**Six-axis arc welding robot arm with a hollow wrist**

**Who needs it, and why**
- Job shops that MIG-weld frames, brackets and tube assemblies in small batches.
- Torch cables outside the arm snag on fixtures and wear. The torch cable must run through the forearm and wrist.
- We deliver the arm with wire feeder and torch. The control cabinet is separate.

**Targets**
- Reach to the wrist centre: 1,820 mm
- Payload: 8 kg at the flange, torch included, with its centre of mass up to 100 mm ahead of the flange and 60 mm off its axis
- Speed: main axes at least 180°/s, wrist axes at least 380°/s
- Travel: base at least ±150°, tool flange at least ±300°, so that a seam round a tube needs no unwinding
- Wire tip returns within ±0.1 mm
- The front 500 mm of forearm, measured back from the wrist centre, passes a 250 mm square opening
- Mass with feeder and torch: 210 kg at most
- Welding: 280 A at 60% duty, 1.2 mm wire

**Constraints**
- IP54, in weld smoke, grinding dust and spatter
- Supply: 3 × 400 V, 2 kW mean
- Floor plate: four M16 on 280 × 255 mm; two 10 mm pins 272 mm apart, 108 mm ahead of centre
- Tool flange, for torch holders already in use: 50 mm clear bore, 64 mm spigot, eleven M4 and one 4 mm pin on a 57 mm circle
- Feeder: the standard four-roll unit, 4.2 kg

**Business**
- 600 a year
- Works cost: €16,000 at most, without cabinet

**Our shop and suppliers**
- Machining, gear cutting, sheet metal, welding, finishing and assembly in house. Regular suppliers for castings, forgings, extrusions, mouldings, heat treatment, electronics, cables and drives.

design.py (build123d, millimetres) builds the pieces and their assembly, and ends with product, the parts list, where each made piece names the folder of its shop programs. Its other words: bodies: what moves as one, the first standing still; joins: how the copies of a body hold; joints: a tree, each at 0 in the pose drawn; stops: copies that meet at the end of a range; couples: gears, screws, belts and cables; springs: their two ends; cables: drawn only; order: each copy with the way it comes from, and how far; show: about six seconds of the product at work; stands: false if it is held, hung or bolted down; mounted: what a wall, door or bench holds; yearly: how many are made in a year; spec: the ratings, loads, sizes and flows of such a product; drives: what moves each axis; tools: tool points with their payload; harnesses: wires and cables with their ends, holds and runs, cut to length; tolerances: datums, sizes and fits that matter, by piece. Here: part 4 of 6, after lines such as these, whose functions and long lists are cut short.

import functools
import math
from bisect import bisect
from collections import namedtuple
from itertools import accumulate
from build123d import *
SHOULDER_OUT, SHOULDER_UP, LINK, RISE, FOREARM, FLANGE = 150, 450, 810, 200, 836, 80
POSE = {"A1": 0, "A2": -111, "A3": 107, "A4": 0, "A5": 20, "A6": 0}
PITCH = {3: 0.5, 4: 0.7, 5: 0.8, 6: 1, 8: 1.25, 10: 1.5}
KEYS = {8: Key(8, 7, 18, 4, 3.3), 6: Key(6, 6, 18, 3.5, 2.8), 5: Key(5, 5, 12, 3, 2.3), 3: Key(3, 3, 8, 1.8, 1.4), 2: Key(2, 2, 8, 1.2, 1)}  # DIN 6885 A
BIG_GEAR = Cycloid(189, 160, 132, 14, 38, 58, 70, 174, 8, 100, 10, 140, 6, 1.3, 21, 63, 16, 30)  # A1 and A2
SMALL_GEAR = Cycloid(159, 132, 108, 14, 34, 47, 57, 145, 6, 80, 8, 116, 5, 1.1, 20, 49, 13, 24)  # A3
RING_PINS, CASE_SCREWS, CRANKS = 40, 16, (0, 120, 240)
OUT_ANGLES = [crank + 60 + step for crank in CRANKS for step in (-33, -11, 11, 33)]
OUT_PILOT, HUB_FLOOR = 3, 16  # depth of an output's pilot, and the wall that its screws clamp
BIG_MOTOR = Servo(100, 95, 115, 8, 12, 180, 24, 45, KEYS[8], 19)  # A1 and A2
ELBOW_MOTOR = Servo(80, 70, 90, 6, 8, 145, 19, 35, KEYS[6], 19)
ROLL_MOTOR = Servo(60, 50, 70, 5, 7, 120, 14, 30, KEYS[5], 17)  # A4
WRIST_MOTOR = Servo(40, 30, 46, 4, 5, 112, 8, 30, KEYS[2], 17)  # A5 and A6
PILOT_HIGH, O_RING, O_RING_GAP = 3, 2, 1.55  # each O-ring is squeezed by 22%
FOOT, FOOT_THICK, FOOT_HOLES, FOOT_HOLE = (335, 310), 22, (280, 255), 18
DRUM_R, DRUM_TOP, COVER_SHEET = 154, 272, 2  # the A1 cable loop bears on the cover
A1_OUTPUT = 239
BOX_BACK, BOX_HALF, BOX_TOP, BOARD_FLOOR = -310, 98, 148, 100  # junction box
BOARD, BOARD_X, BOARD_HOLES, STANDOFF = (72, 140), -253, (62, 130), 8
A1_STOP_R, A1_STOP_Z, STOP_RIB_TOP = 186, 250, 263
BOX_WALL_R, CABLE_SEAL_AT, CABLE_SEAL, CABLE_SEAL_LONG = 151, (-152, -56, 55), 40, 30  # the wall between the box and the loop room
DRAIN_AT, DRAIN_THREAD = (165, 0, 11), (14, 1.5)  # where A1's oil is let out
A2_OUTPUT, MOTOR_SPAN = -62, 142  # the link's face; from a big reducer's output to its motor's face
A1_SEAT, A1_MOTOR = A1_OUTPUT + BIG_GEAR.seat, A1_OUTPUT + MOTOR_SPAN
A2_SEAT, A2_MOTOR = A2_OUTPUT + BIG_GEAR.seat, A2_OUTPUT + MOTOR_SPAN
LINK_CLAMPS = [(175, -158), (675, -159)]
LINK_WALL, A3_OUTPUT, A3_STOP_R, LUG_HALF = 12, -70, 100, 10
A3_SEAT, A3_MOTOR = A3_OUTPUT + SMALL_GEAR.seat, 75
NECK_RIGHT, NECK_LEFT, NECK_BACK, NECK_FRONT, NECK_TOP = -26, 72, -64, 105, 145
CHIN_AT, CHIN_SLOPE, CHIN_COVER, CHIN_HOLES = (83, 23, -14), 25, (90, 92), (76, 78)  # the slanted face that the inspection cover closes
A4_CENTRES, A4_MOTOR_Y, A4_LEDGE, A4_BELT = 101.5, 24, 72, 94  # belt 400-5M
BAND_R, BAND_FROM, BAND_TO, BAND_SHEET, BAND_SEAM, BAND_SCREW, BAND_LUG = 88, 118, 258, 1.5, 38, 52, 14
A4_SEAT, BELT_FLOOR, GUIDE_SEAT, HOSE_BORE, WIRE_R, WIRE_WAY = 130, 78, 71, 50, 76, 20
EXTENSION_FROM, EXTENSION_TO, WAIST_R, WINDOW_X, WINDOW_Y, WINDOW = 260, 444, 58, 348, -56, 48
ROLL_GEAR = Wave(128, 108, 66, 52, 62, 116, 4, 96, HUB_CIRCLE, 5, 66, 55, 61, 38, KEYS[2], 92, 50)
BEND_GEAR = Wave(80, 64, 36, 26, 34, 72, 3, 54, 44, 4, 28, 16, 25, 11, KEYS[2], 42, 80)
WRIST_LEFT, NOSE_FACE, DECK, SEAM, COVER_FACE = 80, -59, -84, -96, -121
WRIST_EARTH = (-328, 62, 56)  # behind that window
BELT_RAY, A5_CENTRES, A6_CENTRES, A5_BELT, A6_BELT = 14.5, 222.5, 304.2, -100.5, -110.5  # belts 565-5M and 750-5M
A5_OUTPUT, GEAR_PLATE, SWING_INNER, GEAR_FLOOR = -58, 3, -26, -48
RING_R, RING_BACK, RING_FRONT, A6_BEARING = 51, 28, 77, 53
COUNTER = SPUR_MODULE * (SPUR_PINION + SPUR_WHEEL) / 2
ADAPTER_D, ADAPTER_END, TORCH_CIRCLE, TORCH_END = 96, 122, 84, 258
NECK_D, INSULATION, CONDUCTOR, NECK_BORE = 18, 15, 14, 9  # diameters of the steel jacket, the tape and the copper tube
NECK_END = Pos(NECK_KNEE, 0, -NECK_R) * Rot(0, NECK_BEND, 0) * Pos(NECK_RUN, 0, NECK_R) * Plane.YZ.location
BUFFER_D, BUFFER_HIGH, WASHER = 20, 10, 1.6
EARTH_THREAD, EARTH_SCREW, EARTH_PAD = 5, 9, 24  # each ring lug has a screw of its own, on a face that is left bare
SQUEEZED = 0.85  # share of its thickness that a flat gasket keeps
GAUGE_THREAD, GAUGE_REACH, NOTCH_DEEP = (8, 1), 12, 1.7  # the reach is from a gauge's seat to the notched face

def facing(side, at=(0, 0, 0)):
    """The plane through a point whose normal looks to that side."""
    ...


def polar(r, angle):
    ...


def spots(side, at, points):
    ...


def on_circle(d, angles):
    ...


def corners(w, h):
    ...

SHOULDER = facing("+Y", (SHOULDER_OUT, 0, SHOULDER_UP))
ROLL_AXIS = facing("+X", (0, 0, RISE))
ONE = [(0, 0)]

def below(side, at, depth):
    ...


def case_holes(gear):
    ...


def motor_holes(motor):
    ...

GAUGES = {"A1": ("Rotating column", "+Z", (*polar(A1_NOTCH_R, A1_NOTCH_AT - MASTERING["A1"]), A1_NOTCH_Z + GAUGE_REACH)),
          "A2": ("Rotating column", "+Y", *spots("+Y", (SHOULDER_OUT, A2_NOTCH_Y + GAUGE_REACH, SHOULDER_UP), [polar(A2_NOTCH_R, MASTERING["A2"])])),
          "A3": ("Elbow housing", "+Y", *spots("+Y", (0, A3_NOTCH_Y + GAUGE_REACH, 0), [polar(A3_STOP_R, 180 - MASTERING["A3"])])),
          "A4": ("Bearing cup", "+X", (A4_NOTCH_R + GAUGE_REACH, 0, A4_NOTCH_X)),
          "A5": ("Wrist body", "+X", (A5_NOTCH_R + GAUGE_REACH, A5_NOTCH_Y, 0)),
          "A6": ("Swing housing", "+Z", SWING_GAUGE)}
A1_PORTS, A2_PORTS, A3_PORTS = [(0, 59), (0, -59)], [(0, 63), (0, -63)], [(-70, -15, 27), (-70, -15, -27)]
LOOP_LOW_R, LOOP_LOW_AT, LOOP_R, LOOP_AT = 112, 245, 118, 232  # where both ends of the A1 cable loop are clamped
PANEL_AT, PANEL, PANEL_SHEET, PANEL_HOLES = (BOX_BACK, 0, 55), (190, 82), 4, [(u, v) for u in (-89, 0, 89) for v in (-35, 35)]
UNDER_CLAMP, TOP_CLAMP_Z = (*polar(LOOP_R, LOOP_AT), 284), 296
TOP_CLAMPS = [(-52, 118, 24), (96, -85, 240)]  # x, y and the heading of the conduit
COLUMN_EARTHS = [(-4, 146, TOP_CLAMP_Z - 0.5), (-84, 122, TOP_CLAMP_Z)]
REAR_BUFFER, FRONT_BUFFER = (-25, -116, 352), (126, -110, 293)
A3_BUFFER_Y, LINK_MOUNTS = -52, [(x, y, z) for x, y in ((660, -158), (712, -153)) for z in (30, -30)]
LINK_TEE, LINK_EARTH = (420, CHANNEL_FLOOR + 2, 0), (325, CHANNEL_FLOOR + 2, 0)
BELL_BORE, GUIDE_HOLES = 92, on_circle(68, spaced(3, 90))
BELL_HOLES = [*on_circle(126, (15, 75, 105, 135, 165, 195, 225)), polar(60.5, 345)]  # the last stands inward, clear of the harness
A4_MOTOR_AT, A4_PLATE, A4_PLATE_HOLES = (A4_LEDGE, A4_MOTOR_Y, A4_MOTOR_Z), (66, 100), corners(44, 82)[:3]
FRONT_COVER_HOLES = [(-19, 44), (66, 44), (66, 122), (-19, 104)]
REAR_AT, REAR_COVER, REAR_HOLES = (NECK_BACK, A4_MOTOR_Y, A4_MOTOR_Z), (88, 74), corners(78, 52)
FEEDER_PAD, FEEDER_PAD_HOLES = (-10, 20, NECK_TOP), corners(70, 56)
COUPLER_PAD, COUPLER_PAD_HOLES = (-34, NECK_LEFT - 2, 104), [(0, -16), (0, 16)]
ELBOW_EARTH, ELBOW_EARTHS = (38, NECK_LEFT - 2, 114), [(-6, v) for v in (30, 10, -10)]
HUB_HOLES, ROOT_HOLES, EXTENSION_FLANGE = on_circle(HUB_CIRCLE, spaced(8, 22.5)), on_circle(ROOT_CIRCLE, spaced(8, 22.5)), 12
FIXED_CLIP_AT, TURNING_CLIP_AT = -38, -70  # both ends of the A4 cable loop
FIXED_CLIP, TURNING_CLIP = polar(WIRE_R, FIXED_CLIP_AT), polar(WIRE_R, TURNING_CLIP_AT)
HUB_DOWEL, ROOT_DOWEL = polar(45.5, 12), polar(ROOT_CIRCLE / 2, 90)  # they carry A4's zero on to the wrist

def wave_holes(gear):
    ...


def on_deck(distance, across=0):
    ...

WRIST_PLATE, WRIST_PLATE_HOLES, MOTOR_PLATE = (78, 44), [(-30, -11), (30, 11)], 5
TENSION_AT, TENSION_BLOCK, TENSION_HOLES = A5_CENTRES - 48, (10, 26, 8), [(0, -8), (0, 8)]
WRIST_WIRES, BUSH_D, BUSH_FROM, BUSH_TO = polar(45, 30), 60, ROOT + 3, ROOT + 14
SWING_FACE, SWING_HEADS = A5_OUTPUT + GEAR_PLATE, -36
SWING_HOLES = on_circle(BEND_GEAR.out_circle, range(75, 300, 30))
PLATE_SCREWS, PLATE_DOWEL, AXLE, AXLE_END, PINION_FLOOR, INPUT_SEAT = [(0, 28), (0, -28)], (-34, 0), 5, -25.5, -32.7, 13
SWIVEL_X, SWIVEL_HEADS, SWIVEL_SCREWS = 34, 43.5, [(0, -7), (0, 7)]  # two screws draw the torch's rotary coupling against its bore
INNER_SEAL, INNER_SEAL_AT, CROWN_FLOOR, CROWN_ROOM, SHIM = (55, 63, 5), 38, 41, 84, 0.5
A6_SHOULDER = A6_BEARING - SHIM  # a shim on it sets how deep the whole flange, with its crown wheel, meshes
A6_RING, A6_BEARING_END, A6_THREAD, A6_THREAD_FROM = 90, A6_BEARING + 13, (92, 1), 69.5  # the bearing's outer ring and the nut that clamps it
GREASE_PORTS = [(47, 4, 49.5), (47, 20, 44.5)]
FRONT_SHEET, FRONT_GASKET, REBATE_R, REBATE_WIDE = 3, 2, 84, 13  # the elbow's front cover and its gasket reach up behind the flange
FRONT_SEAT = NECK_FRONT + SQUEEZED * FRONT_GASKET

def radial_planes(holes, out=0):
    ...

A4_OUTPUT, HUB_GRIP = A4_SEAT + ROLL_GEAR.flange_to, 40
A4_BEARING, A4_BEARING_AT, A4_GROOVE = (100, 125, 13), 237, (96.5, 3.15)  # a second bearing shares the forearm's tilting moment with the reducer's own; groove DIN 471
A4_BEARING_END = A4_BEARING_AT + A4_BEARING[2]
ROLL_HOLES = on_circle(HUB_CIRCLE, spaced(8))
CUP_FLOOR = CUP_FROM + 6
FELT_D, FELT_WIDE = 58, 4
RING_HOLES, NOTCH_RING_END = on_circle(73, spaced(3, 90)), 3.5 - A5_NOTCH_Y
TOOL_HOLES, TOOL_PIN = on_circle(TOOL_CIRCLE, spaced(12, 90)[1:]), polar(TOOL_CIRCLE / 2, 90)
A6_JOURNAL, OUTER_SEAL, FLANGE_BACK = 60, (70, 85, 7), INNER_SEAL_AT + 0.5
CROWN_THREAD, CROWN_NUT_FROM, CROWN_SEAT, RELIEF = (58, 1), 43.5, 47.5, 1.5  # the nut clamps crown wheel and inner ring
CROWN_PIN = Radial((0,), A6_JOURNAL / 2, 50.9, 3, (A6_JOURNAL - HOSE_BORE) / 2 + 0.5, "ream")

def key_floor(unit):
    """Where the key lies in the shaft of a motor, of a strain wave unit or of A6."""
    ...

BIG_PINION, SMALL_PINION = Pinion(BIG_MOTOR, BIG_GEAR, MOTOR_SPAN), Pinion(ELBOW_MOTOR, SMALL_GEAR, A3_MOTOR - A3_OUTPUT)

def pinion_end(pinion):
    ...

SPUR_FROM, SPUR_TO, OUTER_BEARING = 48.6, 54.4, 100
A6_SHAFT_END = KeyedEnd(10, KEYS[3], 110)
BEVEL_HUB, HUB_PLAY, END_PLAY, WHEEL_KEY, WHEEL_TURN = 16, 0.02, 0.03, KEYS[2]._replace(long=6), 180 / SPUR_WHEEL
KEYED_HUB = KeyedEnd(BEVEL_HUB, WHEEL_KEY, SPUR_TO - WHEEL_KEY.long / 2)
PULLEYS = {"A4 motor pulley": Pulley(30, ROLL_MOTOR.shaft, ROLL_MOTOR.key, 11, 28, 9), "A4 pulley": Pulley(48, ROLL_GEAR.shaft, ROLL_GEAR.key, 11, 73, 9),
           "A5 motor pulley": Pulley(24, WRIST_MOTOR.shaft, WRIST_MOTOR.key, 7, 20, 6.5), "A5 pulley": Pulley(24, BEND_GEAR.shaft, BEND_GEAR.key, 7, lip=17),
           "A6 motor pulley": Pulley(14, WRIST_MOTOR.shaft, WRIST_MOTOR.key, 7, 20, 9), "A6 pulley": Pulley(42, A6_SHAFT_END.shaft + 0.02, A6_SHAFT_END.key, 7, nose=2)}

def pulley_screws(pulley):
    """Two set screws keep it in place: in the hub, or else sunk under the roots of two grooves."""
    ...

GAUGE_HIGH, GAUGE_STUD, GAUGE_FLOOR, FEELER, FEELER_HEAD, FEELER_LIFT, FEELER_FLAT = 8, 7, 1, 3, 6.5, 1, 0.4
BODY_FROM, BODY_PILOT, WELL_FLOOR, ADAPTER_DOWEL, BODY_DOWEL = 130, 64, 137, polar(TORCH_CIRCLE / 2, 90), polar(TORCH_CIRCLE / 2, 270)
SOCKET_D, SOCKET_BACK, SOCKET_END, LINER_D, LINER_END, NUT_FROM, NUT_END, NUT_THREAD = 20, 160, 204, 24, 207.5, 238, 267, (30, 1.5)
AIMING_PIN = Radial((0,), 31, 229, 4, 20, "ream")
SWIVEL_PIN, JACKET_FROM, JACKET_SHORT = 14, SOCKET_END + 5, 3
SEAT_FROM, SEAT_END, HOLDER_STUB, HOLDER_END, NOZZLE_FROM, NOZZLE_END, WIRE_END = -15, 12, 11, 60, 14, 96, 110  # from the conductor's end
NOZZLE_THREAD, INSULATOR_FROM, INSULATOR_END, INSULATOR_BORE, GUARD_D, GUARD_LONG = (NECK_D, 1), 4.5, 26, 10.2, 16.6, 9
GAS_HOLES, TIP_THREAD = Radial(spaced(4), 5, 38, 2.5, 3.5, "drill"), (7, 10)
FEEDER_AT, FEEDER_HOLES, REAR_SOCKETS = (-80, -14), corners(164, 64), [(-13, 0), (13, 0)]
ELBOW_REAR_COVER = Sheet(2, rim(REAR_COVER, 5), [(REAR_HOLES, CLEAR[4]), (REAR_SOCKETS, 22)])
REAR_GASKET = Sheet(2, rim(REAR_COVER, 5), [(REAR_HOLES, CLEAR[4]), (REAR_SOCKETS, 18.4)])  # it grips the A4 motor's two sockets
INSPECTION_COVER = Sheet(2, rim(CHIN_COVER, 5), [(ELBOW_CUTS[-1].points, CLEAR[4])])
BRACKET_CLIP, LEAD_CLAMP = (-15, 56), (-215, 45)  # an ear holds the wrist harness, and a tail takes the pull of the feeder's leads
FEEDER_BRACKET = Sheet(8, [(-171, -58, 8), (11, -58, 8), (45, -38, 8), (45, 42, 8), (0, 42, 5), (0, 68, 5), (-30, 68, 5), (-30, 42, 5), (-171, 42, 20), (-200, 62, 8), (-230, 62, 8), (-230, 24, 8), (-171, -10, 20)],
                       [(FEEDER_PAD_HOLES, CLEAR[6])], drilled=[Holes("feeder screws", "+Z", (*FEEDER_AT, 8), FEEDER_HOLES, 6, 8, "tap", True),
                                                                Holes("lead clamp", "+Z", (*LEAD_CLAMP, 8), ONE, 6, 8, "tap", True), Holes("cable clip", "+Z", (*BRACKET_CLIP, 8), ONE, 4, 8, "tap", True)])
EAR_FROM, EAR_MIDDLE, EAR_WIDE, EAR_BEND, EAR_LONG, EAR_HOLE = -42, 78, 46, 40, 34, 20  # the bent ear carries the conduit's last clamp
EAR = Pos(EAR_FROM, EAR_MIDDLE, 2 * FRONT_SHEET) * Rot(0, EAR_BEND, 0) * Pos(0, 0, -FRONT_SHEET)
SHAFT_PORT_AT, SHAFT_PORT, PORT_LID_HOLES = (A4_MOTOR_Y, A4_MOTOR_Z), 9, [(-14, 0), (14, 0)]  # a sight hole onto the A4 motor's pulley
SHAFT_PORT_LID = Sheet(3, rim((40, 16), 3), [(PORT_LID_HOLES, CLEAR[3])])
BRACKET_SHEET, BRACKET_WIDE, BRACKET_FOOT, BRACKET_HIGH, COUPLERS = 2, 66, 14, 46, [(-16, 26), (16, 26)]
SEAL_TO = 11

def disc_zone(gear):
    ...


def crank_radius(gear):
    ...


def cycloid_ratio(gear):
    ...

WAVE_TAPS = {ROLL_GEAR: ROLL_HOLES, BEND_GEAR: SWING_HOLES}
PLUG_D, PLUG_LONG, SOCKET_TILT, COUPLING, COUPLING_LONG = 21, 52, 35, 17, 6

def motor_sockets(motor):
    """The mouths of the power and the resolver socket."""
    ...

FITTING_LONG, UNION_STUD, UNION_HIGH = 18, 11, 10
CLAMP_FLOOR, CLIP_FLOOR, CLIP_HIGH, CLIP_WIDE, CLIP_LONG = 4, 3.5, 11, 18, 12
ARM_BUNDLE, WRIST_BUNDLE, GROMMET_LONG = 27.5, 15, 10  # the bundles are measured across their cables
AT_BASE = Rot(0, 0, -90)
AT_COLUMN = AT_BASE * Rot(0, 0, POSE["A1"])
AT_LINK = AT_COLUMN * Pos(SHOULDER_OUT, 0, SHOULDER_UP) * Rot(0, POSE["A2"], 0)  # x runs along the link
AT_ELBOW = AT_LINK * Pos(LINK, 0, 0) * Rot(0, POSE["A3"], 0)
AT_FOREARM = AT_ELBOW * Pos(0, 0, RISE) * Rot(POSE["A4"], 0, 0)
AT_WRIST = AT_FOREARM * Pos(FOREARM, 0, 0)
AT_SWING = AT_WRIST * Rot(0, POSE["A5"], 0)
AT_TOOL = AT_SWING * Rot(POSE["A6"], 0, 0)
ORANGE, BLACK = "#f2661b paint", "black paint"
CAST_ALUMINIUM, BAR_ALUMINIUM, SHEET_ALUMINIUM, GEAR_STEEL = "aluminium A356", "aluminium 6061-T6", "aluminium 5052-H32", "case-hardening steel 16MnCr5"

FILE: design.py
MADE = [
    ("ductile iron", BLACK, ["Base frame"]),
    ("ductile iron", ORANGE, ["Rotating column"]),
    (CAST_ALUMINIUM, ORANGE, ["Link arm", "Elbow housing", "Arm extension", "Wrist body", "Belt cover", "Swing housing"]),
    (BAR_ALUMINIUM, ORANGE, ["A4 flange"]),
    (BAR_ALUMINIUM, "aluminium", ["A4 hub", "Bearing cup", "Guide flange", "Guide tube", "Notch ring", "Tension block", "Torch adapter", *(name for name in PULLEYS if name != "A5 pulley")]),
    (BAR_ALUMINIUM, BLACK, ["Torch body"]),
    ("steel C45", "steel", ["A5 pulley", "Crown nut"]),
    ("steel C45", "grey steel", ["Bearing nut"]),
    ("alloy steel 42CrMo4", "steel", ["Hollow flange"]),
    (GEAR_STEEL, "steel", ["Shoulder pinion", "Elbow pinion", "A6 input shaft", "A6 spur wheel"]),
    ("stainless steel 303", "stainless steel", ["Zero gauge", "Feeler pin", "Neck nut", "Neck cone"]),
    ("spring steel", "steel", ["Gauge spring"]),
    ("acetal (POM)", "black plastic", ["Guide bush"]),
    ("phenolic laminate", "black plastic", ["Insulating ring", "Socket liner"]),
    ("rubber EPDM", "black rubber", ["Rear gasket"]),
    ("brass C360", "brass", ["Power socket", "Nozzle seat"]),
    ("copper", "copper", ["Swan neck", "Tip holder"]),
    ("stainless steel 304", "stainless steel", ["Neck jacket"]),
    ("steel DC01", BLACK, ["Base cover", "Connector plate", "Resolver box lid", "Coupler bracket"]),
    ("mild steel S235", ORANGE, ["Elbow front cover", "Elbow rear cover", "Inspection cover", "Service cover", "Gear plate"]),
    (SHEET_ALUMINIUM, "aluminium", ["Feeder bracket", "A4 motor plate", "Wrist motor plate"]),
    (SHEET_ALUMINIUM, BLACK, ["Band half", "Ported band half"]),
    ("FR4", "green plastic", ["Resolver board"]),
    ("phenolic laminate", "black plastic", ["Nozzle insulator"]),  # the glass cloth grade
    ("bearing steel 100Cr6", "ground steel", ["Counter axle"]),
    ("rubber NBR", "black rubber", ["Front gasket", "Cover gasket"]),
    ("steel DC01", BLACK, ["Loop guide", "Shaft port lid"]),
]
PIECES = {name: {"folder": name.lower().replace(" ", "_"), "material": material, "finish": finish} for material, finish, names in MADE for name in names}


def bought(name, what, material=None, finish=None, grams=None, **more):
    PIECES[name] = {key: value for key, value in dict(bought=what, material=material, finish=finish, grams=grams, **more).items() if value}


def threads(d, points, start, end, male=False, pitch=0):
    return [{"male": male, "d": d, "pitch": pitch or PITCH[d], "from": [*p, start], "to": [*p, end]} for p in points]


def couplings(mouths):
    return [{"male": True, "d": COUPLING, "pitch": 1, "from": list(mouth.origin), "to": list(mouth.offset(COUPLING_LONG).origin)} for mouth in mouths]


PIECES["Zero gauge"]["threads"] = threads(GAUGE_THREAD[0], ONE, -RELIEF, -GAUGE_STUD, True, GAUGE_THREAD[1])
PIECES["Hollow flange"]["threads"] = threads(CROWN_THREAD[0], ONE, CROWN_NUT_FROM, CROWN_SEAT, True, CROWN_THREAD[1])
PIECES["Crown nut"]["threads"] = threads(CROWN_THREAD[0], ONE, CROWN_NUT_FROM, CROWN_SEAT, False, CROWN_THREAD[1])
PIECES["Bearing nut"]["threads"] = threads(A6_THREAD[0], ONE, A6_THREAD_FROM, RING_FRONT, True, A6_THREAD[1])
PIECES["Swing housing"]["threads"] = [{"male": False, "d": A6_THREAD[0], "pitch": A6_THREAD[1], "from": [RING_FRONT, 0, 0], "to": [A6_THREAD_FROM, 0, 0]}]
PIECES["Neck nut"]["threads"] = threads(NUT_THREAD[0], ONE, NUT_FROM, TORCH_END, True, NUT_THREAD[1])
PIECES["Torch body"]["threads"] = threads(NUT_THREAD[0], ONE, TORCH_END, NUT_FROM - 2.5, False, NUT_THREAD[1])
PIECES["Nozzle seat"]["threads"] = threads(NECK_D, ONE, SEAT_FROM, -JACKET_SHORT, False, 1) + threads(NECK_D, ONE, SEAT_END, INSULATOR_FROM - 2, False, 1)
PIECES["Nozzle insulator"]["threads"] = threads(NECK_D, ONE, INSULATOR_FROM, SEAT_END - RELIEF, True, 1) + threads(NECK_D, ONE, NOZZLE_FROM + RELIEF, INSULATOR_END, True, 1)
PIECES["Tip holder"]["threads"] = threads(10, ONE, -RELIEF, -HOLDER_STUB, True, 1) + threads(TIP_THREAD[0], ONE, HOLDER_END, HOLDER_END - TIP_THREAD[1], False, 1)
for tube, male, d, levels in (("Swan neck", False, 10, (0, -HOLDER_STUB - 2)), ("Neck jacket", True, NECK_D, (-JACKET_SHORT, SEAT_FROM - 2))):
    start, stop = (list((NECK_END * Pos(0, 0, level)).position) for level in levels)
    PIECES[tube]["threads"] = [{"male": male, "d": d, "pitch": 1, "from": start, "to": stop}]
for piece, side, at in GAUGES.values():
    PIECES[piece].setdefault("threads", []).append({"male": False, "d": GAUGE_THREAD[0], "pitch": GAUGE_THREAD[1], "from": at, "to": below(side, at, GAUGE_STUD + 2)})

for size, gear, rating, grams in (("Shoulder", BIG_GEAR, "784 N m rated, 1960 peak, main bearings for 2150 N m of tilting moment", 9300),
                                  ("Elbow", SMALL_GEAR, "412 N m rated, 1029 peak, main bearings for 1660 N m of tilting moment", 6300)):
    what = f"two-stage cycloidal reducer, {cycloid_ratio(gear):.0f} to 1, {rating}"
    bought(f"{size} reducer case", what, "alloy steel", ORANGE, round(grams * 0.31))
    bought(f"{size} reducer carrier", what, "alloy steel", "grey steel", round(grams * 0.33), threads=threads(gear.out_screw, on_circle(gear.out_circle, OUT_ANGLES), 0, disc_zone(gear)[0] - 2)
           + threads(10, ONE, 0, disc_zone(gear)[0], pitch=1) * (gear is BIG_GEAR))
    bought(f"{size} reducer main bearing", what, "bearing steel", "ground steel", round(grams * 0.045))
    bought(f"{size} reducer crank", what, "bearing steel", "bright steel", round(grams * 0.038))
    bought(f"{size} reducer disc", what, "bearing steel", "ground steel", round(grams * 0.076))
    bought(f"{size} reducer seal", what, "rubber FKM", "black rubber", round(grams * 0.004))

for axis, gear, what, grams in (("A4", ROLL_GEAR, "strain wave reducer, hollow unit 32, 50 to 1, 48 N m, bore 55", 2600), ("A5", BEND_GEAR, "strain wave reducer, flat hollow unit 17, 80 to 1, 22 N m, bore 16", 800)):
    bought(f"{axis} reducer housing", what, "alloy steel", "grey steel", round(grams * 0.5))
    bought(f"{axis} reducer output", what, "bearing steel", "bright steel", round(grams * 0.3), threads=threads(gear.out_screw, WAVE_TAPS[gear], 0, 12))
    bought(f"{axis} wave generator", what, "alloy steel", "bright steel", round(grams * 0.2))

for size, motor, rating, brake, grams in (("Shoulder", BIG_MOTOR, "2500 W, 8 N m rated, 24 peak", 12, 7400), ("Elbow", ELBOW_MOTOR, "1000 W, 3.2 N m rated, 9.6 peak", 5, 3900),
                                          ("A4", ROLL_MOTOR, "400 W, 1.3 N m rated, 3.8 peak", 2, 1700), ("Wrist", WRIST_MOTOR, "150 W, 0.48 N m rated, 1.4 peak", 0.75, 750)):
    what = f"AC servo motor 400 V, flange {motor.square}, {rating}, 6000 rpm, with resolver, shaft seal and 24 V holding brake {brake} N m"
    bought(f"{size} motor frame", what, "aluminium", BLACK, round(grams * 0.24), threads=couplings(motor_sockets(motor)) * (motor is not WRIST_MOTOR))
    bought(f"{size} motor stator", what, "electrical steel", "copper", round(grams * 0.3))
    bought(f"{size} motor brake", what, "steel", "blackened steel", round(grams * 0.12))
    bought(f"{size} motor resolver", what, "electrical steel", "grey steel", round(grams * 0.02))
    bought(f"{size} motor bearing", what, "bearing steel", "ground steel", round(grams * 0.02))
    bought(f"{size} motor rotor", what, "steel", "bright steel", round(grams * 0.28), threads=threads(6, ONE, motor.reach, motor.reach - 17) * (motor.square > ROLL_MOTOR.square))

BEVEL_SET, CROSSED_ROLLERS = "bevel gear set, module 1, 20 and 80 teeth, case-hardened and lapped", "crossed roller bearing 60 x 90 x 13, 24.3 kN"
SWIVEL = "rotary coupling for a MIG torch, 350 A, endless, insulated, with a tapped metal collar"
bought("A6 bevel pinion", BEVEL_SET, "hardened steel", "bright steel", 29)  # no stock item: a gear maker cuts the pair to this drawing
bought("A6 crown wheel", BEVEL_SET, "hardened steel", "bright steel", 117)
bought("A6 bearing outer ring", CROSSED_ROLLERS, "bearing steel", "ground steel", 173)
bought("A6 bearing inner ring", CROSSED_ROLLERS, "bearing steel", "ground steel", 127)
bought("A6 seal", "rotary shaft seal 70 x 85 x 7, type A, FKM", "rubber FKM", "grey rubber", 17)
bought("A6 inner seal", "rotary shaft seal 55 x 63 x 5, FKM", "rubber FKM", "grey rubber", 6)
bought("Crown shim", "shim ring 84 x 89.8 x 0.5, from a set in steps of 0.01", "steel", "bright steel", 3)
bought("Crown pin", "ISO2338 3x6")
for part, grams in (("outer ring", 142), ("inner ring", 127), ("balls", 38)):
    bought(f"Bearing 61820 {part}", "sealed thin section ball bearing 61820-2RS, 100 x 125 x 13, 18.3 kN", "bearing steel", "ground steel", grams)
bought("A4 circlip", "shaft circlip DIN 471 100 x 3, groove 96.5 x 3.15", "spring steel", "blackened spring steel", 51)
bought("Feeler clip", "DIN6799 2.3")
bought("Needle bearing", "needle bearing HK0509", "bearing steel", "ground steel", 2)
for number in (686, 6800):
    bought(f"Bearing {number} inner ring", f"BEARING {number}")
    bought(f"Bearing {number} outer ring", f"BEARING {number}")
for axis, wide, long in (("A4", 9, 400), ("A5", 6, 565), ("A6", 6, 750)):
    bought(f"{axis} belt", f"timing belt round-tooth 5M, 5 mm pitch, {wide} wide, endless, {long} long", "rubber", "black rubber", round(wide * long * 0.0034), flexible=True)
bought("Shoulder O-ring", f"ORING {BIG_GEAR.case - 6}x{O_RING}", "rubber FKM")  # these two are stretched 2% into their grooves
bought("Elbow O-ring", f"ORING {SMALL_GEAR.case - 6}x{O_RING}", "rubber FKM")
bought("Shoulder motor O-ring", f"ORING {BIG_MOTOR.pilot - 5}x{O_RING}", "rubber FKM")
bought("Elbow motor O-ring", f"ORING {ELBOW_MOTOR.pilot - 5}x{O_RING}", "rubber FKM")
bought("Shoulder key", "parallel key DIN 6885 A 8 x 7 x 18", "steel", "steel", 7)
bought("Elbow key", "parallel key DIN 6885 A 6 x 6 x 18", "steel", "steel", 5)
for wide, high, long, *_ in (KEYS[5], KEYS[3], KEYS[2]):
    bought(f"Pulley key {wide}", f"parallel key DIN6885 A {wide} x {high} x {long}, steel C45", "steel", "steel", round(wide * high * long * 0.0073, 1))
bought("Wheel key", "parallel key DIN6885 A 2 x 2 x 6, steel C45", "steel", "steel", 0.2)
bought("Thrust shim", "hardened shim ring 5 x 10 x 0.5, from a set in steps of 0.01", "hardened steel", "bright steel", 0.3)
bought("Washer M10", "hardened washer ISO 7092 10.5 x 18 x 1.6, 300 HV", "hardened steel", ORANGE, 2)
bought("Washer M8", "hardened washer ISO 7092 8.4 x 15 x 1.6, 300 HV", "hardened steel", ORANGE, 1.5)
bought("Dowel pin", "ISO2338 4x10")
bought("Aiming pin", "ISO2338 4x20")
bought("Washer M5", "ISO7089 M5")
bought("Insulating bush", "insulating shoulder bush for M5, glass-epoxy laminate G10", "FR4", "dark green plastic", 0.5)
bought("Nut M4", "ISO4032 M4")
bought("Nut M6", "ISO4032 M6")
bought("Earth nut", "ISO4032 M6")
bought("Earth screw", "earthing screw M5 x 10 with a captive serrated washer, hexagon socket", "steel", "zinc steel", 3, threads=threads(EARTH_THREAD, ONE, 0, -EARTH_SCREW, True))
bought("Socket nut", "panel nut M20 x 1.5", "brass", "nickel", 5, threads=threads(20, ONE, 0, 3, pitch=1.5))
bought("Standoff", "hexagon standoff M3 x 8, male and female", "brass", "brass", 2, threads=threads(3, ONE, 0, -6, True) + threads(3, ONE, STANDOFF, STANDOFF - 6))
bought("Oil plug", "screw plug DIN908 M10x1, magnetic, with captive seal", "steel", "zinc steel", 8, threads=threads(10, ONE, 0, -8, True, 1))
bought("Taper plug", "taper screw plug DIN906 M10x1, steel, hexagon socket 5", "steel", "zinc steel", 4, threads=threads(10, ONE, 0, -8, True, 1))
bought("Drain fitting", "push-in fitting M10x1 for hose 8, with FKM seals", "brass", "nickel", 22, threads=threads(10, ONE, 0, -8, True, 1))
bought("Drain union", "swivel union M14x1.5 for hose 8, with FKM seals and a port M10x1", "brass", "nickel", 24,
       threads=threads(DRAIN_THREAD[0], ONE, 0, -UNION_STUD, True, DRAIN_THREAD[1]) + threads(10, ONE, UNION_HIGH, 1, pitch=1))
bought("Stop buffer", "stop buffer 20 x 10, polyurethane, M6 stud", "rubber", "#e8e4d8 plastic", 9, threads=threads(6, ONE, 0, -8, True))
bought("Conduit clamp", "hinged conduit clamp, size 25", "PA6", "black plastic", 22)
bought("Conduit guide", "hinged gliding holder for conduit size 25, on a tall foot", "PA6", "black plastic", 38)
bought("Conduit tee", "hinged conduit holder with a side outlet, size 25, on a tall foot", "PA6", "black plastic", 34)
bought("Bundle clamp", "hinged cable clamp 28 mm", "PA6", "black plastic", 22)
bought("Lead clamp", "hinged cable clamp 21 mm, on a tall foot", "PA6", "black plastic", 32)
bought("Cable clip", "hinged cable clamp 15 mm", "PA6", "black plastic", 2)
bought("Cable seal", "split sealing insert for 12 cables in a 40 mm hole, IP65", "rubber NBR", "black rubber", 27)
bought("Cable grommet", "split sealing grommet for 5 cables in a 20 mm hole, IP65", "rubber NBR", "black rubber", 2)
bought("Port plug", "blanking plug for a 20 mm hole", "rubber NBR", "black rubber", 2)
bought("Felt ring", "felt sealing ring 52 x 58 x 4, oiled", "felt", "grey felt", 1)
bought("Band seal", "self-adhesive lip seal strip", "rubber NBR", "black rubber", 6)
bought("Window plug", "blanking plug for a 48 mm hole", "rubber NBR", "black rubber", 14)
bought("Brush strip", "self-adhesive brush strip on a flexible rubber profile", "rubber EPDM", "black rubber", 20)
bought("Round plug", "M17 circular plug, keyed, 630 V 14 A", "zinc", "nickel", 55, threads=threads(COUPLING, ONE, 0, COUPLING_LONG + 1, pitch=1))
bought("Bulkhead socket", "M17 bulkhead socket, keyed", "zinc", "nickel", 40, threads=threads(20, ONE, 0, -16, True, 1.5) + couplings([facing("-Z", (0, 0, -16)), facing("+Z", (0, 0, 14))]))
bought("Data socket", "push-pull panel socket, 4 solder cups, keyed, IP67", "zinc", "nickel", 35, threads=threads(20, ONE, 0, -16, True, 1.5))
bought("Motor socket", "heavy-duty connector, bulkhead housing size 16B, 40 crimp contacts 16 A", "aluminium", "grey paint", 240)
bought("Wire feeder", "robot wire feeder, four rolls, 42 V, with gas valve", "PA6-GF30", "dark grey plastic", 4200)
bought("Swivel sleeve", SWIVEL, "PA6-GF30", "black plastic", 90,
       threads=[{"male": False, "d": 4, "pitch": PITCH[4], "from": [HOSE_BORE / 2 - 1, v, SWIVEL_X], "to": [HOSE_BORE / 2 - 6.5, v, SWIVEL_X]} for _, v in SWIVEL_SCREWS])
bought("Swivel pin", SWIVEL, "brass", "brass", 110)
bought("Neck insulation", "self-adhesive mica and glass cloth insulating tape, class H, wound 0.5 mm thick", "glass cloth", "white plastic", 8, flexible=True)
bought("Gas nozzle", "MIG gas nozzle, M18 x 1", "copper", "nickel", 90, threads=threads(NECK_D, ONE, NOZZLE_FROM, INSULATOR_END + 2, pitch=1))
bought("Spatter guard", "spatter guard for a MIG gas nozzle, alumina ceramic, 10.2 x 16.6 x 9", "ceramic", "white ceramic", 4)
bought("Contact tip", "MIG contact tip M7 for 1.2 mm wire", "copper", "copper", 20, threads=threads(7, ONE, HOLDER_END, HOLDER_END - 8, True, 1))

# ---------------------------------------------------------------- where each copy goes, in the order of assembly

PLACES, BODIES, JOINS, FEELERS = {}, {"base": []}, [], {}
SCREW_KINDS = {"ISO4762": "Cap screw", "ISO7380": "Button screw", "ISO10642": "Countersunk screw", "ISO4026": "Set screw"}
ALONG, TO_RIGHT, FLIP = Plane.YZ.location, Plane.XZ.location, Rot(180, 0, 0)  # a piece's z along the link's x; to its right; reversed


def point(frame, *at):
    return [round(v, 4) for v in (frame * Pos(*at or (0, 0, 0))).position]


def heading(frame, *way):
    return [round(v, 7) for v in ((frame * Pos(*way or (0, 0, 1))).position - frame.position).normalized()]


def seat(frame, side, at):
    return frame * facing(side, at).location


def pattern(frame, points, level=0):
    return [frame * Pos(u, v, level) for u, v in points]


def put(name, body, places, way=(0, 0, 1), travel=60):
    """One step of the order: copies of a piece come to their places from that way, in their own frame."""
    places = places if isinstance(places, list) else [places]
    before = len(PLACES.setdefault(name, []))
    copies = [f"{name}-{before + k + 1}" for k in range(len(places))]
    PLACES[name] += places
    BODIES.setdefault(body, []).extend(copies)
    return {"put": copies, "from": heading(places[0], *way), "travel": travel}


def from_side(step, frame, *moves):
    """The step's way, from its place outward, goes on by these moves in that frame."""
    return {"put": step["put"], "path": [[v * step["travel"] for v in step["from"]], *[[v * math.hypot(*move) for v in heading(frame, *move)] for move in moves]]}


def unit(*steps):
    return {**steps[0], "put": [copy for step in steps for copy in step["put"]]}


def group(name, steps, frame, way=(0, 0, 1), travel=120):
    return [{"group": name, "steps": steps}, {"put": ["@" + name], "from": heading(frame, *way), "travel": travel}]


def joined(step, to, how="press"):
    """The step's copy is joined to the latest copy of that piece."""
    JOINS.append([step["put"][-1], f"{to}-{len(PLACES[to])}", how])
    return step


def screws(d, length, body, places, standard="ISO4762", travel=0, locked=False, finish=None):
    """Long cap screws hold by their stretch; short ones, low heads and those that spin come pre-coated."""
    name = f"{SCREW_KINDS[standard]} M{d}x{length}" + " with thread lock" * (locked or standard != "ISO4762" or length < 3.5 * d)
    bought(name, f"{standard} M{d}x{length}", finish=finish)
    return put(name, body, places, travel=travel or length + 8)


def button_screws(d, length, body, places):
    return screws(d, length, body, places, "ISO7380")


def cover(name, sheet, body, frame, d, length):
    return [put(name, body, frame, travel=30), button_screws(d, length, body, pattern(frame, sheet.holes[0][0], sheet.thick))]


def clamp(name, body, frame, length=12):
    return [put(name, body, frame, travel=20), screws(6, length, body, frame * Pos(0, 0, CLAMP_FLOOR))]


def cable_clip(body, frame):
    return [put("Cable clip", body, frame, travel=20), screws(4, 10, body, frame * Pos(0, 0, CLIP_FLOOR), "ISO10642", 25)]


def cycloid(axis, size, gear, frame, case, carrier, length, turn):
    """A reducer with its O-ring, screwed by its case; the frame lies on its output face, and the carrier stands at that turn."""
    (low, high), name, out = disc_zone(gear), f"{size} reducer", frame * Rot(0, 0, turn)
    spin = -RING_PINS * turn
    parts = unit(put(f"{name} case", case, frame), put(f"{name} main bearing", case, [frame * Pos(0, 0, SEAL_TO), frame * Pos(0, 0, high)]),
                 put(f"{name} seal", case, frame * Pos(0, 0, SEAL_TO) * FLIP), put(f"{name} carrier", carrier, out),
                 *[put(f"{name} crank", f"{axis} crank {k + 1}", out * Pos(*polar(crank_radius(gear), a)) * Rot(0, 0, spin)) for k, a in enumerate(CRANKS)],
                 put(f"{name} disc", f"{axis} disc 1", out * Pos(*polar(gear.throw, spin), low + 0.1)),
                 put(f"{name} disc", f"{axis} disc 2", out * Pos(*polar(-gear.throw, spin), (low + high) / 2 + 0.5) * Rot(0, 0, 180)))
    ring = put(f"{size} O-ring", case, frame * Pos(0, 0, gear.seat + 5))
    return [*group(f"{axis} reducer", [parts, ring], frame, (0, 0, -1), 60), screws(gear.case_screw, length, case, [p * FLIP for p in pattern(frame, case_holes(gear), gear.front)], finish=ORANGE)]


def link_screws(gear, length, at):
    """Hardened washers keep the heads from sinking into the aluminium."""
    places = pattern(seat(AT_LINK, "-Y", at), on_circle(gear.out_circle, OUT_ANGLES), HUB_FLOOR)
    return [*(put(f"Washer M{gear.out_screw}", "link", p) for p in places), screws(gear.out_screw, length, "link", [p * Pos(0, 0, WASHER) for p in places], finish=ORANGE)]


def servo(axis, size, motor, frame, body, spin=0):
    name = f"{size} motor"
    return unit(*[put(f"{name} {part}", body, frame) for part in ("frame", "stator", "brake", "resolver")],
                put(f"{name} bearing", body, [frame * Pos(0, 0, -motor.length * share) for share in (0.09, 0.86)]), put(f"{name} rotor", f"{axis} rotor", frame * Rot(0, 0, spin)))


def flange_screws(motor, length, body, frame):
    return screws(motor.screw, length, body, [p * FLIP for p in pattern(frame, motor_holes(motor), -motor.flange)])


def key_place(keyed):
    return key_floor(keyed).location * Rot(0, 0, 90)


def geared_servo(axis, size, pinion, frame, body, centre_screw, length, turn):
    motor, rotor, spin = pinion.motor, f"{axis} rotor", 180 - turn * cycloid_ratio(pinion.gear)
    shaft = frame * Rot(0, 0, spin)
    steps = [servo(axis, size, motor, frame, body, spin), put(f"{size} key", rotor, shaft * key_place(motor)),
             put(f"{size} pinion", rotor, shaft), screws(6, centre_screw, rotor, frame * Pos(0, 0, pinion_end(pinion)), locked=True)]
    ring = put(f"{size} motor O-ring", body, frame * Pos(0, 0, PILOT_HIGH + O_RING_GAP / 2), (0, 0, -1), 20)
    return [ring, *group(f"{axis} motor", steps, frame, (0, 0, -1)), flange_screws(motor, length, body, frame)]


def pulley_key(keyed, body, frame):
    return put(f"Pulley key {keyed.key.wide}", body, frame * key_place(keyed), travel=10)


def pulley(name, body, frame, way):
    """The frame lies in the middle of the belt."""
    wheel = PULLEYS[name]
    place, holes = frame * Pos(0, 0, -wheel.wide / 2), pulley_screws(wheel)
    long = 3 if wheel.lip else 6
    return [put(name, body, place, (0, 0, way), 40), *[screws(holes.d, long, body, place * p.location, "ISO4026", holes.depth + 4) for p in radial_planes(holes, wheel.bore / 2 + long - holes.radius)]]


def belted_servo(axis, size, motor, plate, holes, frame, body, belt, turn=0):
    steps = [servo(axis, size, motor, frame * Rot(0, 0, turn), body, -turn), put(plate, body, frame), flange_screws(motor, motor.flange + MOTOR_PLATE, body, frame),
             pulley_key(motor, f"{axis} rotor", frame), *pulley(f"{axis} motor pulley", f"{axis} rotor", frame * Pos(0, 0, belt), 1)]
    return [*group(f"{axis} motor", steps, frame, travel=190), screws(motor.screw, 12, body, pattern(frame, holes, MOTOR_PLATE))]


def belt(axis, body, frame):
    return {"put": put(f"{axis} belt", body, frame)["put"], "in_place": "wound"}  # it is endless, and is slipped over the pulleys with the motor slid inward


def gauge(axis, body, frame):
    place, feeler = seat(frame, *GAUGES[axis][1:]), f"{axis} feeler"
    FEELERS[axis] = body, place
    steps = [put("Zero gauge", body, place), put("Gauge spring", body, place * Pos(0, 0, GAUGE_FLOOR), travel=15), put("Feeler pin", feeler, place, travel=25),
             joined(put("Feeler clip", feeler, place * Pos(0, 0, -GAUGE_STUD) * FLIP, (-1, 0, 0), 10), "Feeler pin", "snap")]
    return group(f"{axis} gauge", steps, place, travel=20)


def band_half(name, frame):
    return from_side(put(name, "elbow", frame, (0, 1, 0), 25), frame, (0, 0, 60), (0, 120, 0))


def earth_screw(name):
    body, frame, side, at, _ = EARTHS[name]
    return put("Earth screw", body, seat(frame, side, at), travel=15)


def ball_bearing(number, inner, outer, frame, way=(0, 0, 1)):
    return unit(put(f"Bearing {number} outer ring", outer, frame, way, 30), put(f"Bearing {number} inner ring", inner, frame))


AT_A1_GEAR, AT_A2_GEAR, AT_A3_GEAR = AT_COLUMN * Pos(0, 0, A1_OUTPUT), seat(AT_COLUMN, "+Y", (SHOULDER_OUT, A2_OUTPUT, SHOULDER_UP)), seat(AT_ELBOW, "+Y", (0, A3_OUTPUT, 0))
AT_A1_MOTOR = seat(AT_COLUMN, "-Z", (0, 0, A1_MOTOR)) * Rot(0, 0, 180)
AT_A2_MOTOR = seat(AT_COLUMN, "-Y", (SHOULDER_OUT, A2_MOTOR, SHOULDER_UP)) * Rot(0, 0, 180)
AT_A3_MOTOR, AT_A4_MOTOR = seat(AT_ELBOW, "-Y", (0, A3_MOTOR, 0)), seat(AT_ELBOW, "+X", A4_MOTOR_AT)

AT_A5_MOTOR, AT_A6_MOTOR, AT_TENSION = [seat(AT_WRIST, "-Y", on_deck(distance)) * Rot(0, 0, -BELT_RAY) for distance in (A5_CENTRES, A6_CENTRES, TENSION_AT)]
A5_MOTOR_TURN = -90  # on its plate, so that its sockets look to the rear
AT_BELL, AT_HUB = AT_ELBOW * ROLL_AXIS.location, AT_FOREARM * ALONG
AT_A4_BEARING = AT_HUB * Pos(0, 0, A4_BEARING_AT)
AT_A4_GEAR, AT_NOSE, AT_GEARS = AT_BELL * Pos(0, 0, A4_OUTPUT) * FLIP, AT_WRIST * TO_RIGHT, AT_SWING * TO_RIGHT
AT_COUNTER, AT_RING, AT_FLANGE = AT_GEARS * Pos(COUNTER, 0, 0), AT_SWING * ALONG, AT_TOOL * ALONG
AT_WHEEL, AT_NOZZLE = AT_COUNTER * Rot(0, 0, WHEEL_TURN), AT_TOOL * NECK_END
AT_PANEL, AT_BOARD = seat(AT_BASE, "-X", PANEL_AT), AT_BASE * Pos(BOARD_X, 0, BOARD_FLOOR + STANDOFF)
AT_FRONT, AT_BRACKET, AT_FEEDER_PAD = seat(AT_ELBOW, "+X", (FRONT_SEAT, 0, 0)), seat(AT_ELBOW, "+Y", COUPLER_PAD), seat(AT_ELBOW, "+Z", FEEDER_PAD)
AT_FEEDER = AT_FEEDER_PAD * Pos(*FEEDER_AT, FEEDER_BRACKET.thick)
AT_COUPLERS = [seat(AT_BRACKET, "-X", (-BRACKET_FOOT, *p)) for p in COUPLERS]
AT_BANDS = [AT_BELL * Rot(0, 0, turn - BAND_SEAM) for turn in (0, 180)]
# The conduit runs along each clamp's x, from the base outward
AT_CLAMPS = [AT_BASE * Rot(0, 0, LOOP_LOW_AT) * Pos(LOOP_LOW_R, 0, FOOT_THICK) * Rot(0, 0, 90), AT_COLUMN * Pos(*UNDER_CLAMP) * Rot(0, 0, LOOP_AT - 90) * FLIP,
             *[AT_COLUMN * Pos(x, y, TOP_CLAMP_Z) * Rot(0, 0, way) for x, y, way in TOP_CLAMPS],
             AT_FRONT * EAR * Pos(-EAR_HOLE, 0, 0) * Rot(0, 0, -12)]
AT_GUIDES, AT_TEE = [seat(AT_LINK, "-Y", (x, y, 0)) for x, y in LINK_CLAMPS], seat(AT_LINK, "-Y", LINK_TEE)
AT_CLIPS = [AT_BELL * Pos(*FIXED_CLIP, A4_SEAT) * Rot(0, 0, FIXED_CLIP_AT - 90), AT_HUB * Pos(*TURNING_CLIP, EXTENSION_FROM) * Rot(0, 0, TURNING_CLIP_AT + 90) * FLIP,
            AT_FEEDER_PAD * Pos(*BRACKET_CLIP, FEEDER_BRACKET.thick)]
AT_LEAD_CLAMP = AT_FEEDER_PAD * Pos(*LEAD_CLAMP, FEEDER_BRACKET.thick) * Rot(0, 0, 90)
AT_CABLE_SEAL, AT_GROMMET = seat(AT_BASE, "-X", CABLE_SEAL_AT), AT_BELL * Pos(WIRE_R, 0, NECK_FRONT - GROMMET_LONG) * FLIP
AT_DRAIN, AT_DRAIN_PORT, AT_REAR = seat(AT_BASE, "+X", DRAIN_AT), seat(AT_BASE, "-Z", (0, 0, A1_OUTPUT)), seat(AT_ELBOW, "-X", REAR_AT)
PLUGGED = {"A1": (AT_A1_MOTOR, BIG_MOTOR, "column"), "A2": (AT_A2_MOTOR, BIG_MOTOR, "column"), "A3": (AT_A3_MOTOR, ELBOW_MOTOR, "elbow"), "A4": (AT_A4_MOTOR, ROLL_MOTOR, "elbow")}
AT_PLUGS = [*[(frame * mouth.location, body) for frame, motor, body in PLUGGED.values() for mouth in motor_sockets(motor)],
            *[(frame * Pos(0, 0, -16) * FLIP, "elbow") for frame in AT_COUPLERS], *[(frame * Pos(0, 0, 14), "elbow") for frame in AT_COUPLERS]]
# Where the protective conductors end: body, frame, side, place, and the way the wire leaves
EARTHS = {"column_in": ("column", AT_COLUMN, "+Z", COLUMN_EARTHS[0], (1, 0.3, 0)), "column_out": ("column", AT_COLUMN, "+Z", COLUMN_EARTHS[1], (0.6, 1, 0)),
          **{name: ("elbow", AT_ELBOW, "+Y", at, way) for name, at, way in zip(("elbow_in", "elbow_to_link", "elbow_to_wrist"), spots("+Y", ELBOW_EARTH, ELBOW_EARTHS), ((1, 0, 0), (1, 0, 0), (-0.6, 0, 1)))},
          "link_in": ("link", AT_LINK, "-Y", LINK_EARTH, (1, 0, 0)), "wrist_in": ("forearm", AT_WRIST, "+Y", WRIST_EARTH, (1, 0, -0.2))}

COLUMN_STEPS = [
    put("Rotating column", "column", AT_COLUMN),
    *cycloid("A1", "Shoulder", BIG_GEAR, AT_A1_GEAR, "column", "base", 40, -POSE["A1"]),
    *cycloid("A2", "Shoulder", BIG_GEAR, AT_A2_GEAR, "column", "link", 40, POSE["A2"]),
    put("Taper plug", "link", AT_A2_GEAR * Pos(0, 0, 0.5) * FLIP, travel=15),
    *clamp("Bundle clamp", "column", AT_CLAMPS[1]),
]
ELBOW_STEPS = [
    put("Elbow housing", "elbow", AT_ELBOW),
    *cycloid("A3", "Elbow", SMALL_GEAR, AT_A3_GEAR, "elbow", "link", 30, -POSE["A3"]),
    *geared_servo("A3", "Elbow", SMALL_PINION, AT_A3_MOTOR, "elbow", 75, 20, -POSE["A3"]),
    put("Oil plug", "elbow", [seat(AT_ELBOW, "-X", port) for port in A3_PORTS]),
    *gauge("A3", "elbow", AT_ELBOW),
    *belted_servo("A4", "A4", ROLL_MOTOR, "A4 motor plate", A4_PLATE_HOLES, AT_A4_MOTOR, "elbow", A4_BELT - A4_LEDGE),
    put("A4 flange", "elbow", AT_BELL),
    screws(6, 25, "elbow", pattern(AT_BELL, BELL_HOLES, A4_SEAT - 12)),
    *group("A4 reducer", [unit(put("A4 reducer housing", "elbow", AT_A4_GEAR), put("A4 reducer output", "forearm", AT_HUB * Pos(0, 0, A4_OUTPUT) * FLIP), put("A4 wave generator", "A4 wave", AT_A4_GEAR)),
                          pulley_key(ROLL_GEAR, "A4 wave", AT_A4_GEAR), *pulley("A4 pulley", "A4 wave", AT_BELL * Pos(0, 0, A4_BELT) * FLIP, 1)], AT_BELL),
    put("Bearing cup", "elbow", AT_BELL),
    screws(4, 25, "elbow", pattern(AT_BELL, wave_holes(ROLL_GEAR), CUP_FLOOR), travel=135),
    belt("A4", "elbow", AT_BELL * Pos(0, 0, A4_BELT) * Rot(0, 0, -math.degrees(math.acos(A4_MOTOR_Y / A4_CENTRES)))),  # it passes behind the pulley while the guide tube is out
    *group("A4 hub", [put("A4 hub", "forearm", AT_HUB),
                      joined(unit(put("Bearing 61820 balls", "forearm", AT_A4_BEARING, travel=30), ball_bearing(61820, "forearm", "elbow", AT_A4_BEARING)), "A4 hub"),
                      joined(put("A4 circlip", "forearm", AT_HUB * Pos(0, 0, A4_BEARING_END)), "A4 hub", "snap"),
                      joined(put("Dowel pin", "forearm", AT_HUB * Pos(*HUB_DOWEL, EXTENSION_FROM - 5)), "A4 hub")], AT_HUB),
    screws(5, 50, "forearm", pattern(AT_HUB, ROLL_HOLES, A4_OUTPUT + HUB_GRIP), travel=90),
    *gauge("A4", "elbow", AT_BELL),
    *group("guide", [put("Guide flange", "elbow", AT_BELL), put("Guide tube", "elbow", AT_BELL)], AT_BELL, (0, 0, -1), 420),
    button_screws(4, 10, "elbow", [p * FLIP for p in pattern(AT_BELL, GUIDE_HOLES, GUIDE_SEAT - 4)]),
    *cable_clip("elbow", AT_CLIPS[0]),
    {"group": "front cover", "steps": [put("Elbow front cover", "elbow", AT_FRONT), joined(put("Front gasket", "elbow", AT_FRONT * Pos(0, 0, -FRONT_GASKET), (0, 0, -1), 30), "Elbow front cover", "glue")]},
    from_side({"put": ["@front cover"], "from": heading(AT_FRONT, 0, -1, 0), "travel": 12}, AT_FRONT, (0, 0, 40), (0, -60, 0)),
    button_screws(4, 12, "elbow", pattern(AT_FRONT, FRONT_COVER_HOLES, FRONT_SHEET)),
    *cover("Shaft port lid", SHAFT_PORT_LID, "elbow", AT_FRONT * Pos(*SHAFT_PORT_AT, FRONT_SHEET), 3, 6),
    put("Rear gasket", "elbow", AT_REAR, travel=30),
    *cover("Elbow rear cover", ELBOW_REAR_COVER, "elbow", AT_REAR * Pos(0, 0, SQUEEZED * REAR_GASKET.thick), 4, 10),
    *cover("Inspection cover", INSPECTION_COVER, "elbow", seat(AT_ELBOW, "chin", CHIN_AT), 4, 8),
    put("Coupler bracket", "elbow", AT_BRACKET),
    button_screws(5, 12, "elbow", pattern(AT_BRACKET, COUPLER_PAD_HOLES, BRACKET_SHEET)),
    put("Bulkhead socket", "elbow", AT_COUPLERS),
    put("Socket nut", "elbow", [p * Pos(0, 0, -BRACKET_SHEET) * FLIP for p in AT_COUPLERS], travel=25),
]
SWING_STEPS = [
    put("Swing housing", "swing", AT_SWING),
    joined(put("A6 inner seal", "swing", AT_RING * Pos(0, 0, INNER_SEAL_AT + INNER_SEAL[2]) * FLIP, (0, 0, -1)), "Swing housing"),
    put("Counter axle", "swing", AT_COUNTER),
    joined(put("Dowel pin", "swing", AT_GEARS * Pos(*PLATE_DOWEL, -A5_OUTPUT - 10)), "Swing housing"),
    *group("input shaft", [put("A6 input shaft", "A6 input", AT_GEARS),  # the bearing is pressed on by its inner ring; its outer ring floats in the housing, and the 6800 locates the shaft
                           ball_bearing(686, "A6 input", "swing", AT_GEARS * Pos(0, 0, -GEAR_FLOOR - 5), (0, 0, -1))], AT_GEARS, travel=60),
    put("Thrust shim", "swing", AT_COUNTER * Pos(0, 0, -PINION_FLOOR)),  # picked for the counter gear's end play
    *group("counter gear", [put("A6 bevel pinion", "A6 counter", AT_COUNTER), put("Needle bearing", "A6 counter", AT_COUNTER * Pos(0, 0, SPUR_TO - 18.5)),
                            put("Needle bearing", "A6 counter", AT_COUNTER * Pos(0, 0, SPUR_TO - 9.2)), put("Wheel key", "A6 counter", AT_WHEEL * key_place(KEYED_HUB), travel=10),
                            joined(put("A6 spur wheel", "A6 counter", AT_WHEEL), "A6 bevel pinion", "glue")], AT_COUNTER),  # with retaining compound
    put("Thrust shim", "swing", AT_COUNTER * Pos(0, 0, -SWING_FACE - SHIM)),  # picked for the mounting distance that the gear maker marks on the pinion
    *group("gear plate", [put("Gear plate", "swing", AT_GEARS * Pos(0, 0, -SWING_FACE)), put("Notch ring", "swing", AT_GEARS),
                          screws(3, 8, "swing", [p * FLIP for p in pattern(AT_GEARS, RING_HOLES, -SWING_FACE)], "ISO10642")], AT_GEARS, travel=80),
    screws(3, 8, "swing", pattern(AT_GEARS, PLATE_SCREWS, -A5_OUTPUT), "ISO10642"),
    put("Crown shim", "swing", AT_RING * Pos(0, 0, A6_SHOULDER)),  # picked for the bevel pair's backlash: for each trial only the bearing nut comes off, and the flange lifts out whole
    *group("flange", [put("Hollow flange", "flange", AT_FLANGE),
                      joined(put("Dowel pin", "flange", AT_FLANGE * Pos(*TOOL_PIN, FLANGE - 5)), "Hollow flange"),  # while the bare flange stands on the press
                      unit(put("A6 bearing outer ring", "swing", AT_RING * Pos(0, 0, A6_BEARING), (0, 0, -1)), put("A6 bearing inner ring", "flange", AT_FLANGE * Pos(0, 0, A6_BEARING))),
                      joined(put("Crown pin", "flange", AT_FLANGE * radial_planes(CROWN_PIN, -4)[0].location, travel=25), "Hollow flange"),
                      put("A6 crown wheel", "flange", AT_FLANGE, (0, 0, -1)), put("Crown nut", "flange", AT_FLANGE, (0, 0, -1))], AT_RING),
    put("Bearing nut", "swing", AT_RING),  # both ring nuts are set with thread lock, this one once the backlash is right
    joined(put("A6 seal", "swing", AT_RING * Pos(0, 0, RING_FRONT - OUTER_SEAL[2])), "Bearing nut"),
    *gauge("A6", "swing", AT_SWING),
    screws(4, 6, "swing", [seat(AT_SWING, "+Z", at) for at in GREASE_PORTS], "ISO4026"),
]
WRIST_STEPS = [
    put("Wrist body", "forearm", AT_WRIST),
    *group("guide bush", [joined(put("Guide bush", "forearm", AT_WRIST * ALONG), "Wrist body"), put("Felt ring", "forearm", AT_WRIST * ALONG * Pos(0, 0, BUSH_TO - FELT_WIDE))], AT_HUB, (0, 0, -1), 30),
    unit(put("A5 reducer housing", "forearm", AT_NOSE * Pos(0, 0, -A5_OUTPUT)), put("A5 reducer output", "swing", AT_GEARS * Pos(0, 0, -A5_OUTPUT)), put("A5 wave generator", "A5 wave", AT_NOSE * Pos(0, 0, -A5_OUTPUT))),
    screws(3, 16, "forearm", pattern(AT_NOSE, wave_holes(BEND_GEAR), BEND_GEAR.flange_to - A5_OUTPUT)),
    *group("swing housing", SWING_STEPS, AT_NOSE, (0, 0, -1)),
    screws(4, 30, "swing", [p * FLIP for p in pattern(AT_GEARS, SWING_HOLES, -SWING_HEADS)], travel=45),
    ball_bearing(6800, "A6 input", "A5 wave", AT_NOSE * Pos(0, 0, OUTER_BEARING)),
    pulley_key(BEND_GEAR, "A5 wave", AT_NOSE * Pos(0, 0, -A5_OUTPUT)),
    *pulley("A5 pulley", "A5 wave", AT_NOSE * Pos(0, 0, -A5_BELT) * FLIP, -1),
    *belted_servo("A5", "Wrist", WRIST_MOTOR, "Wrist motor plate", WRIST_PLATE_HOLES, AT_A5_MOTOR, "forearm", DECK - A5_BELT, A5_MOTOR_TURN),
    put("Tension block", "forearm", AT_TENSION),
    screws(3, 16, "forearm", pattern(AT_TENSION, TENSION_HOLES, TENSION_BLOCK[2])),
    screws(4, 16, "forearm", seat(AT_A5_MOTOR, "+X", (WRIST_PLATE[0] / 2 + 16, 0, 3.5)), "ISO4026", travel=17),
    belt("A5", "forearm", AT_NOSE * Pos(0, 0, -A5_BELT) * Rot(0, 0, 180 - BELT_RAY)),
    *belted_servo("A6", "Wrist", WRIST_MOTOR, "Wrist motor plate", WRIST_PLATE_HOLES, AT_A6_MOTOR, "forearm", DECK - A6_BELT),
    pulley_key(A6_SHAFT_END, "A6 input", AT_GEARS),
    *pulley("A6 pulley", "A6 input", AT_GEARS * Pos(0, 0, -A6_BELT) * FLIP, -1),
    belt("A6", "forearm", AT_NOSE * Pos(0, 0, -A6_BELT) * Rot(0, 0, 180 - BELT_RAY)),
    *gauge("A5", "forearm", AT_WRIST),
]
NECK_STEPS = [  # each tube is silver-soldered to its fitting on its own, and is pickled and cold before any tape goes on
    *group("conductor", [put("Swan neck", "flange", AT_TOOL), joined(put("Power socket", "flange", AT_FLANGE, (0, 0, -1)), "Swan neck", "solder")], AT_FLANGE),
    {"group": "jacket", "steps": [put("Neck jacket", "flange", AT_TOOL), joined(put("Neck cone", "flange", AT_FLANGE, (0, 0, -1)), "Neck jacket", "solder")]},
    {"put": put("Neck insulation", "flange", AT_TOOL)["put"], "in_place": "wound"},
    {"put": ["@jacket"], "along": "Swan neck-1"},  # it is slid on while both tubes are straight, and they are bent cold as one
    {"put": put("Neck nut", "flange", AT_FLANGE)["put"], "along": "Neck jacket-1"},
    put("Tip holder", "flange", AT_NOZZLE),
    put("Nozzle seat", "flange", AT_NOZZLE, travel=90),
    put("Nozzle insulator", "flange", AT_NOZZLE, travel=70),
]
TORCH_STEPS = [
    put("Torch body", "flange", AT_FLANGE),
    joined(put("Socket liner", "flange", AT_FLANGE, (0, 0, -1), 90), "Torch body"),
    joined(put("Aiming pin", "flange", AT_FLANGE * radial_planes(AIMING_PIN, -20.6)[0].location, travel=25), "Torch body"),
    joined(put("Dowel pin", "flange", AT_FLANGE * Pos(*BODY_DOWEL, BODY_FROM - 4), (0, 0, -1)), "Torch body"),
    *group("neck", NECK_STEPS, AT_FLANGE),
    put("Contact tip", "flange", AT_NOZZLE),
    put("Spatter guard", "flange", AT_NOZZLE * Pos(0, 0, INSULATOR_END), travel=80),
    put("Gas nozzle", "flange", AT_NOZZLE, travel=100),
]
COVER_STEPS = [  # the guide is stitch-welded by TIG before the cover is coated
    put("Base cover", "base", AT_BASE),
    joined(put("Loop guide", "base", AT_BASE * Rot(0, 0, -90), (0, -1, 0)), "Base cover", "weld"),
    put("Brush strip", "base", AT_BASE * Pos(0, 0, DRUM_TOP)),
]
ORDER = [
    {"group": "base cover", "steps": COVER_STEPS},
    put("Base frame", "base", AT_BASE),  # on a stand that is open under the post
    *clamp("Bundle clamp", "base", AT_CLAMPS[0]),
    put("Standoff", "base", pattern(AT_BOARD, corners(*BOARD_HOLES), -STANDOFF)),
    *group("column", COLUMN_STEPS, AT_COLUMN),
    screws(10, 35, "base", [p * FLIP for p in pattern(AT_BASE, on_circle(BIG_GEAR.out_circle, OUT_ANGLES), A1_OUTPUT - HUB_FLOOR)], travel=270),
    put("Drain fitting", "base", AT_DRAIN_PORT, travel=270),
    put("Drain union", "base", AT_DRAIN, travel=20),
    put("Oil plug", "base", AT_DRAIN * Pos(0, 0, UNION_HIGH), travel=20),
    *geared_servo("A1", "Shoulder", BIG_PINION, AT_A1_MOTOR, "column", 50, 20, -POSE["A1"]),
    *geared_servo("A2", "Shoulder", BIG_PINION, AT_A2_MOTOR, "column", 50, 20, POSE["A2"]),
    put("Oil plug", "column", pattern(AT_COLUMN, A1_PORTS, A1_MOTOR), travel=20),
    put("Oil plug", "column", pattern(AT_COLUMN * SHOULDER.location, A2_PORTS, A2_MOTOR), travel=20),
    *gauge("A1", "column", AT_COLUMN), *gauge("A2", "column", AT_COLUMN),
    *[put("Stop buffer", "column", seat(AT_COLUMN, side, at), travel=15) for side, at in (
        ("+Y", (A1_STOP_R, LUG_HALF, A1_STOP_Z)), ("-Y", (A1_STOP_R, -LUG_HALF, A1_STOP_Z)), ("+Z", REAR_BUFFER), ("+X", FRONT_BUFFER))],
    *clamp("Bundle clamp", "column", AT_CLAMPS[2]), *clamp("Conduit clamp", "column", AT_CLAMPS[3]),
    put("Link arm", "link", AT_LINK, (0, -1, 0)),
    *link_screws(BIG_GEAR, 35, (0, A2_OUTPUT, 0)),
    *[put("Stop buffer", "link", seat(AT_LINK, side, (LINK - A3_STOP_R, A3_BUFFER_Y, z)), travel=15) for side, z in (("+Z", LUG_HALF), ("-Z", -LUG_HALF))],
    *[step for frame in AT_GUIDES for step in clamp("Conduit guide", "link", frame)],  # both stay open until the conduit is laid
    *clamp("Conduit tee", "link", AT_TEE),
    *group("elbow", ELBOW_STEPS, AT_ELBOW, (0, 1, 0)),
    *link_screws(SMALL_GEAR, 30, (LINK, A3_OUTPUT, 0)),
    *group("extension", [put("Arm extension", "forearm", AT_FOREARM), *cable_clip("forearm", AT_CLIPS[1]),
                         joined(put("Dowel pin", "forearm", AT_HUB * Pos(*ROOT_DOWEL, EXTENSION_TO - 5)), "Arm extension")], AT_HUB, travel=230),
    screws(6, 25, "forearm", pattern(AT_HUB, HUB_HOLES, EXTENSION_FROM + EXTENSION_FLANGE)),
    *cover("Feeder bracket", FEEDER_BRACKET, "elbow", AT_FEEDER_PAD, 6, 16),
    *cable_clip("elbow", AT_CLIPS[2]),
    *[put("Round plug", body, place, travel=15) for place, body in AT_PLUGS],
    joined(put("Cable grommet", "elbow", AT_GROMMET, travel=30), "Elbow housing"),  # the wrist harness is laid by now, and its ends hang out of the extension's open mouth
    earth_screw("elbow_to_wrist"),
    *group("wrist", WRIST_STEPS, AT_HUB),  # the ends are fed through its root, in plain view, as it is offered up
    *[from_side(screws(6, 20, "forearm", AT_HUB * Pos(u, v, EXTENSION_TO - EXTENSION_FLANGE) * FLIP), AT_HUB, (u, v, 0)) for u, v in ROOT_HOLES],
